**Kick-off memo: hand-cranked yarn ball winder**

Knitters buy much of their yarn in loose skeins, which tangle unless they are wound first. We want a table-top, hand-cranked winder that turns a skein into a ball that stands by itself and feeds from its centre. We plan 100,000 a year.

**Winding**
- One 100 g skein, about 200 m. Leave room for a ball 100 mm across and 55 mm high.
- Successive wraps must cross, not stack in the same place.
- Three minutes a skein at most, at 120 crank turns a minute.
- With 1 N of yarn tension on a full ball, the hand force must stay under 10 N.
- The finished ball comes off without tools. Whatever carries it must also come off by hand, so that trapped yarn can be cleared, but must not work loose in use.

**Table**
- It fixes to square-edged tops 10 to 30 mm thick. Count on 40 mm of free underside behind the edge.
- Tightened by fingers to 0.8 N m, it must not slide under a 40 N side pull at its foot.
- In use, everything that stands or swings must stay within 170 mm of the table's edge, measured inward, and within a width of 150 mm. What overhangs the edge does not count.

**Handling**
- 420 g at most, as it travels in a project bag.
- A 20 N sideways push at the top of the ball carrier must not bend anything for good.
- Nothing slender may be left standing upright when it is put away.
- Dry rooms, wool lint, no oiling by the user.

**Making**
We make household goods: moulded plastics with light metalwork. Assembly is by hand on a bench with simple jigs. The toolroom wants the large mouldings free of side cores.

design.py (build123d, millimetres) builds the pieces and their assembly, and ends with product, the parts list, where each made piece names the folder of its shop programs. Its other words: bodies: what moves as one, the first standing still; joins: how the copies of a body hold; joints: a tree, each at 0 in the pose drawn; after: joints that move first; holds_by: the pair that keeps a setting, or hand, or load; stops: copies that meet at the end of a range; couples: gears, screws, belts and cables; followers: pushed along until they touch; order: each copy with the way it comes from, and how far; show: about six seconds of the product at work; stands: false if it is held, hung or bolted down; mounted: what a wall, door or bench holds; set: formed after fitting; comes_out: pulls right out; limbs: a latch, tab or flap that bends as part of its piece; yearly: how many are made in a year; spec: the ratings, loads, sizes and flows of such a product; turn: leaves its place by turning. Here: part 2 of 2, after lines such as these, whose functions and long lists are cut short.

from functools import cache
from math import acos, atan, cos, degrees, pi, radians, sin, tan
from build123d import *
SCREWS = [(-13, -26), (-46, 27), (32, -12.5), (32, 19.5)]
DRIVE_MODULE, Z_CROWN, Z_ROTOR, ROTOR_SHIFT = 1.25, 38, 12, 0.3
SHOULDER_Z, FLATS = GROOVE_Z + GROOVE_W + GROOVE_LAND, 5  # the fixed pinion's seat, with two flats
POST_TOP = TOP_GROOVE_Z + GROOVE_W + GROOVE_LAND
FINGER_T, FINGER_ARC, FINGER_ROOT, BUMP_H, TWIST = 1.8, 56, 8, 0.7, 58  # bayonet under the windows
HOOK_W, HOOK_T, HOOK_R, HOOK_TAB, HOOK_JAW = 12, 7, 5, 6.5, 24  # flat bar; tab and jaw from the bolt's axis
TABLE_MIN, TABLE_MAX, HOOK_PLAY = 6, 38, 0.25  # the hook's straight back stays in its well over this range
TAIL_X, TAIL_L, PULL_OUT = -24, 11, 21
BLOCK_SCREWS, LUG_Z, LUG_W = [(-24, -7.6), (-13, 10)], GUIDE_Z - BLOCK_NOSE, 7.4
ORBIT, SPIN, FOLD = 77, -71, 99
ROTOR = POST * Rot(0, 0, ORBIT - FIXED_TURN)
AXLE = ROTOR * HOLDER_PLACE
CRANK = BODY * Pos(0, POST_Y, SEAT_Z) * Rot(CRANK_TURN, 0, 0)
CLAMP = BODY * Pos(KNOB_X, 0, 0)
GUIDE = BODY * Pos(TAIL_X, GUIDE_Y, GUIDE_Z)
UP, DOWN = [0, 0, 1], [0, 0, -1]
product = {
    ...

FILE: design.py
    "order": [
        {"group": "handle", "steps": [{"put": ["Crank-1"]}, {"put": ["Crown gear-1"], "from": [-1, 0, 0], "travel": 25}, {"put": ["Spring pin-1"], "from": -CRANK.y_axis.direction, "travel": 35},
                                      {"put": ["Grip-1"], "from": [1, 0, 0], "travel": 30}, {"put": ["Grip nut-1"], "from": [1, 0, 0], "travel": 20}]},
        {"group": "guide", "steps": [{"put": ["Guide block-1"]}, {"put": ["Yarn guide-1"], "turn": {"at": GUIDE.position, "axis": [-1, 0, 0], "angle": FOLD}, "from": DOWN, "travel": 25}]},
        # knob, rotor and base aren't pushed on: they are moulded round the bolt, the arm and the post
        {"group": "knob", "steps": [{"put": ["Clamp bolt-1"]}, {"put": ["Knob-1"], "from": UP, "travel": 15}]},
        {"group": "arm", "steps": [{"put": ["Orbit arm-1"]}, {"put": ["Rotor-1"], "from": [-1, 0, 0], "travel": 25}, {"put": ["Axle-1"], "from": AXLE.z_axis.direction, "travel": 15},
                                   {"put": ["Holder gear-1"], "from": AXLE.z_axis.direction, "travel": 35}, {"put": ["E-clip-2"], "path": [-9 * AXLE.x_axis.direction, 25 * AXLE.z_axis.direction]}]},
        {"group": "top", "steps": [{"put": ["Cover-1"]}, {"put": ["Washer-1"], "from": UP, "travel": 25}, {"put": ["@knob"], "from": UP, "travel": 70}, {"put": ["Retainer-1"], "from": DOWN, "travel": 50}]},
        {"put": ["Base-1"]},
        {"put": ["Post-1"], "from": UP, "travel": 25},
        {"put": ["@handle"], "from": UP, "travel": 85},
        {"put": ["@guide"], "from": UP, "travel": 30},
        {"put": [f"Block screw-{k + 1}" for k in range(len(BLOCK_SCREWS))], "from": UP, "travel": 20},
        {"put": ["@top"], "from": UP, "travel": 85},
        {"put": [f"Housing screw-{k + 1}" for k in range(len(SCREWS))], "from": DOWN, "travel": 50},
        {"put": ["Clamp hook-1"], "from": DOWN, "travel": 50},  # drawn in by turning the knob
        {"put": ["@arm"], "from": UP, "travel": 35},
        {"put": ["E-clip-1"], "from": -ROTOR.x_axis.direction, "travel": 20},
        {"put": ["Fixed pinion-1"], "path": [[0, 0, POST_TOP - SHOULDER_Z + 0.3], -30 * ROTOR.x_axis.direction]},  # dropped on by hand
        {"put": ["E-clip-3"], "from": -ROTOR.x_axis.direction, "travel": 20},
        {"put": ["Bobbin-1"], "turn": {"at": AXLE.position, "axis": AXLE.z_axis.direction, "angle": TWIST}, "from": AXLE.z_axis.direction, "travel": 30},
    ],

    "show": [
        {"move": {"guide.turn": FOLD, "knob": 360 * 8}, "seconds": 1},
        {"move": {"guide.slide": PULL_OUT}, "seconds": 0.5},
        {"move": {"crank": -720, "grip": 720}, "seconds": 4.5, "steady": True},
    ],
    "spec": {  # 1 N of yarn tension on a full cake, and 0.8 N m on the knob
        "work": [{"drive": "crank", "by": "hand", "out": "orbit", "travel": 360 * Z_CROWN / Z_ROTOR, "newtons": 65},
                 {"drive": "knob", "by": "hand", "out": "hook", "travel": TABLE_MAX - TABLE_MIN, "newtons": 450}],
        "loads": [{"joint": "crank", "newtons": 10}, {"on": "Clamp hook-1", "newtons": 450, "way": DOWN, "at": (CLAMP * Pos(-HOOK_JAW / 4, 0, -TABLE_MIN)).position}],
        "rpm": 120,  # the crank, turned by hand; there is no motor
        "mates": [["Clamp hook-1", "M6"]],
    },
    "stands": False,
    "mounted": ["Base-1"],
}
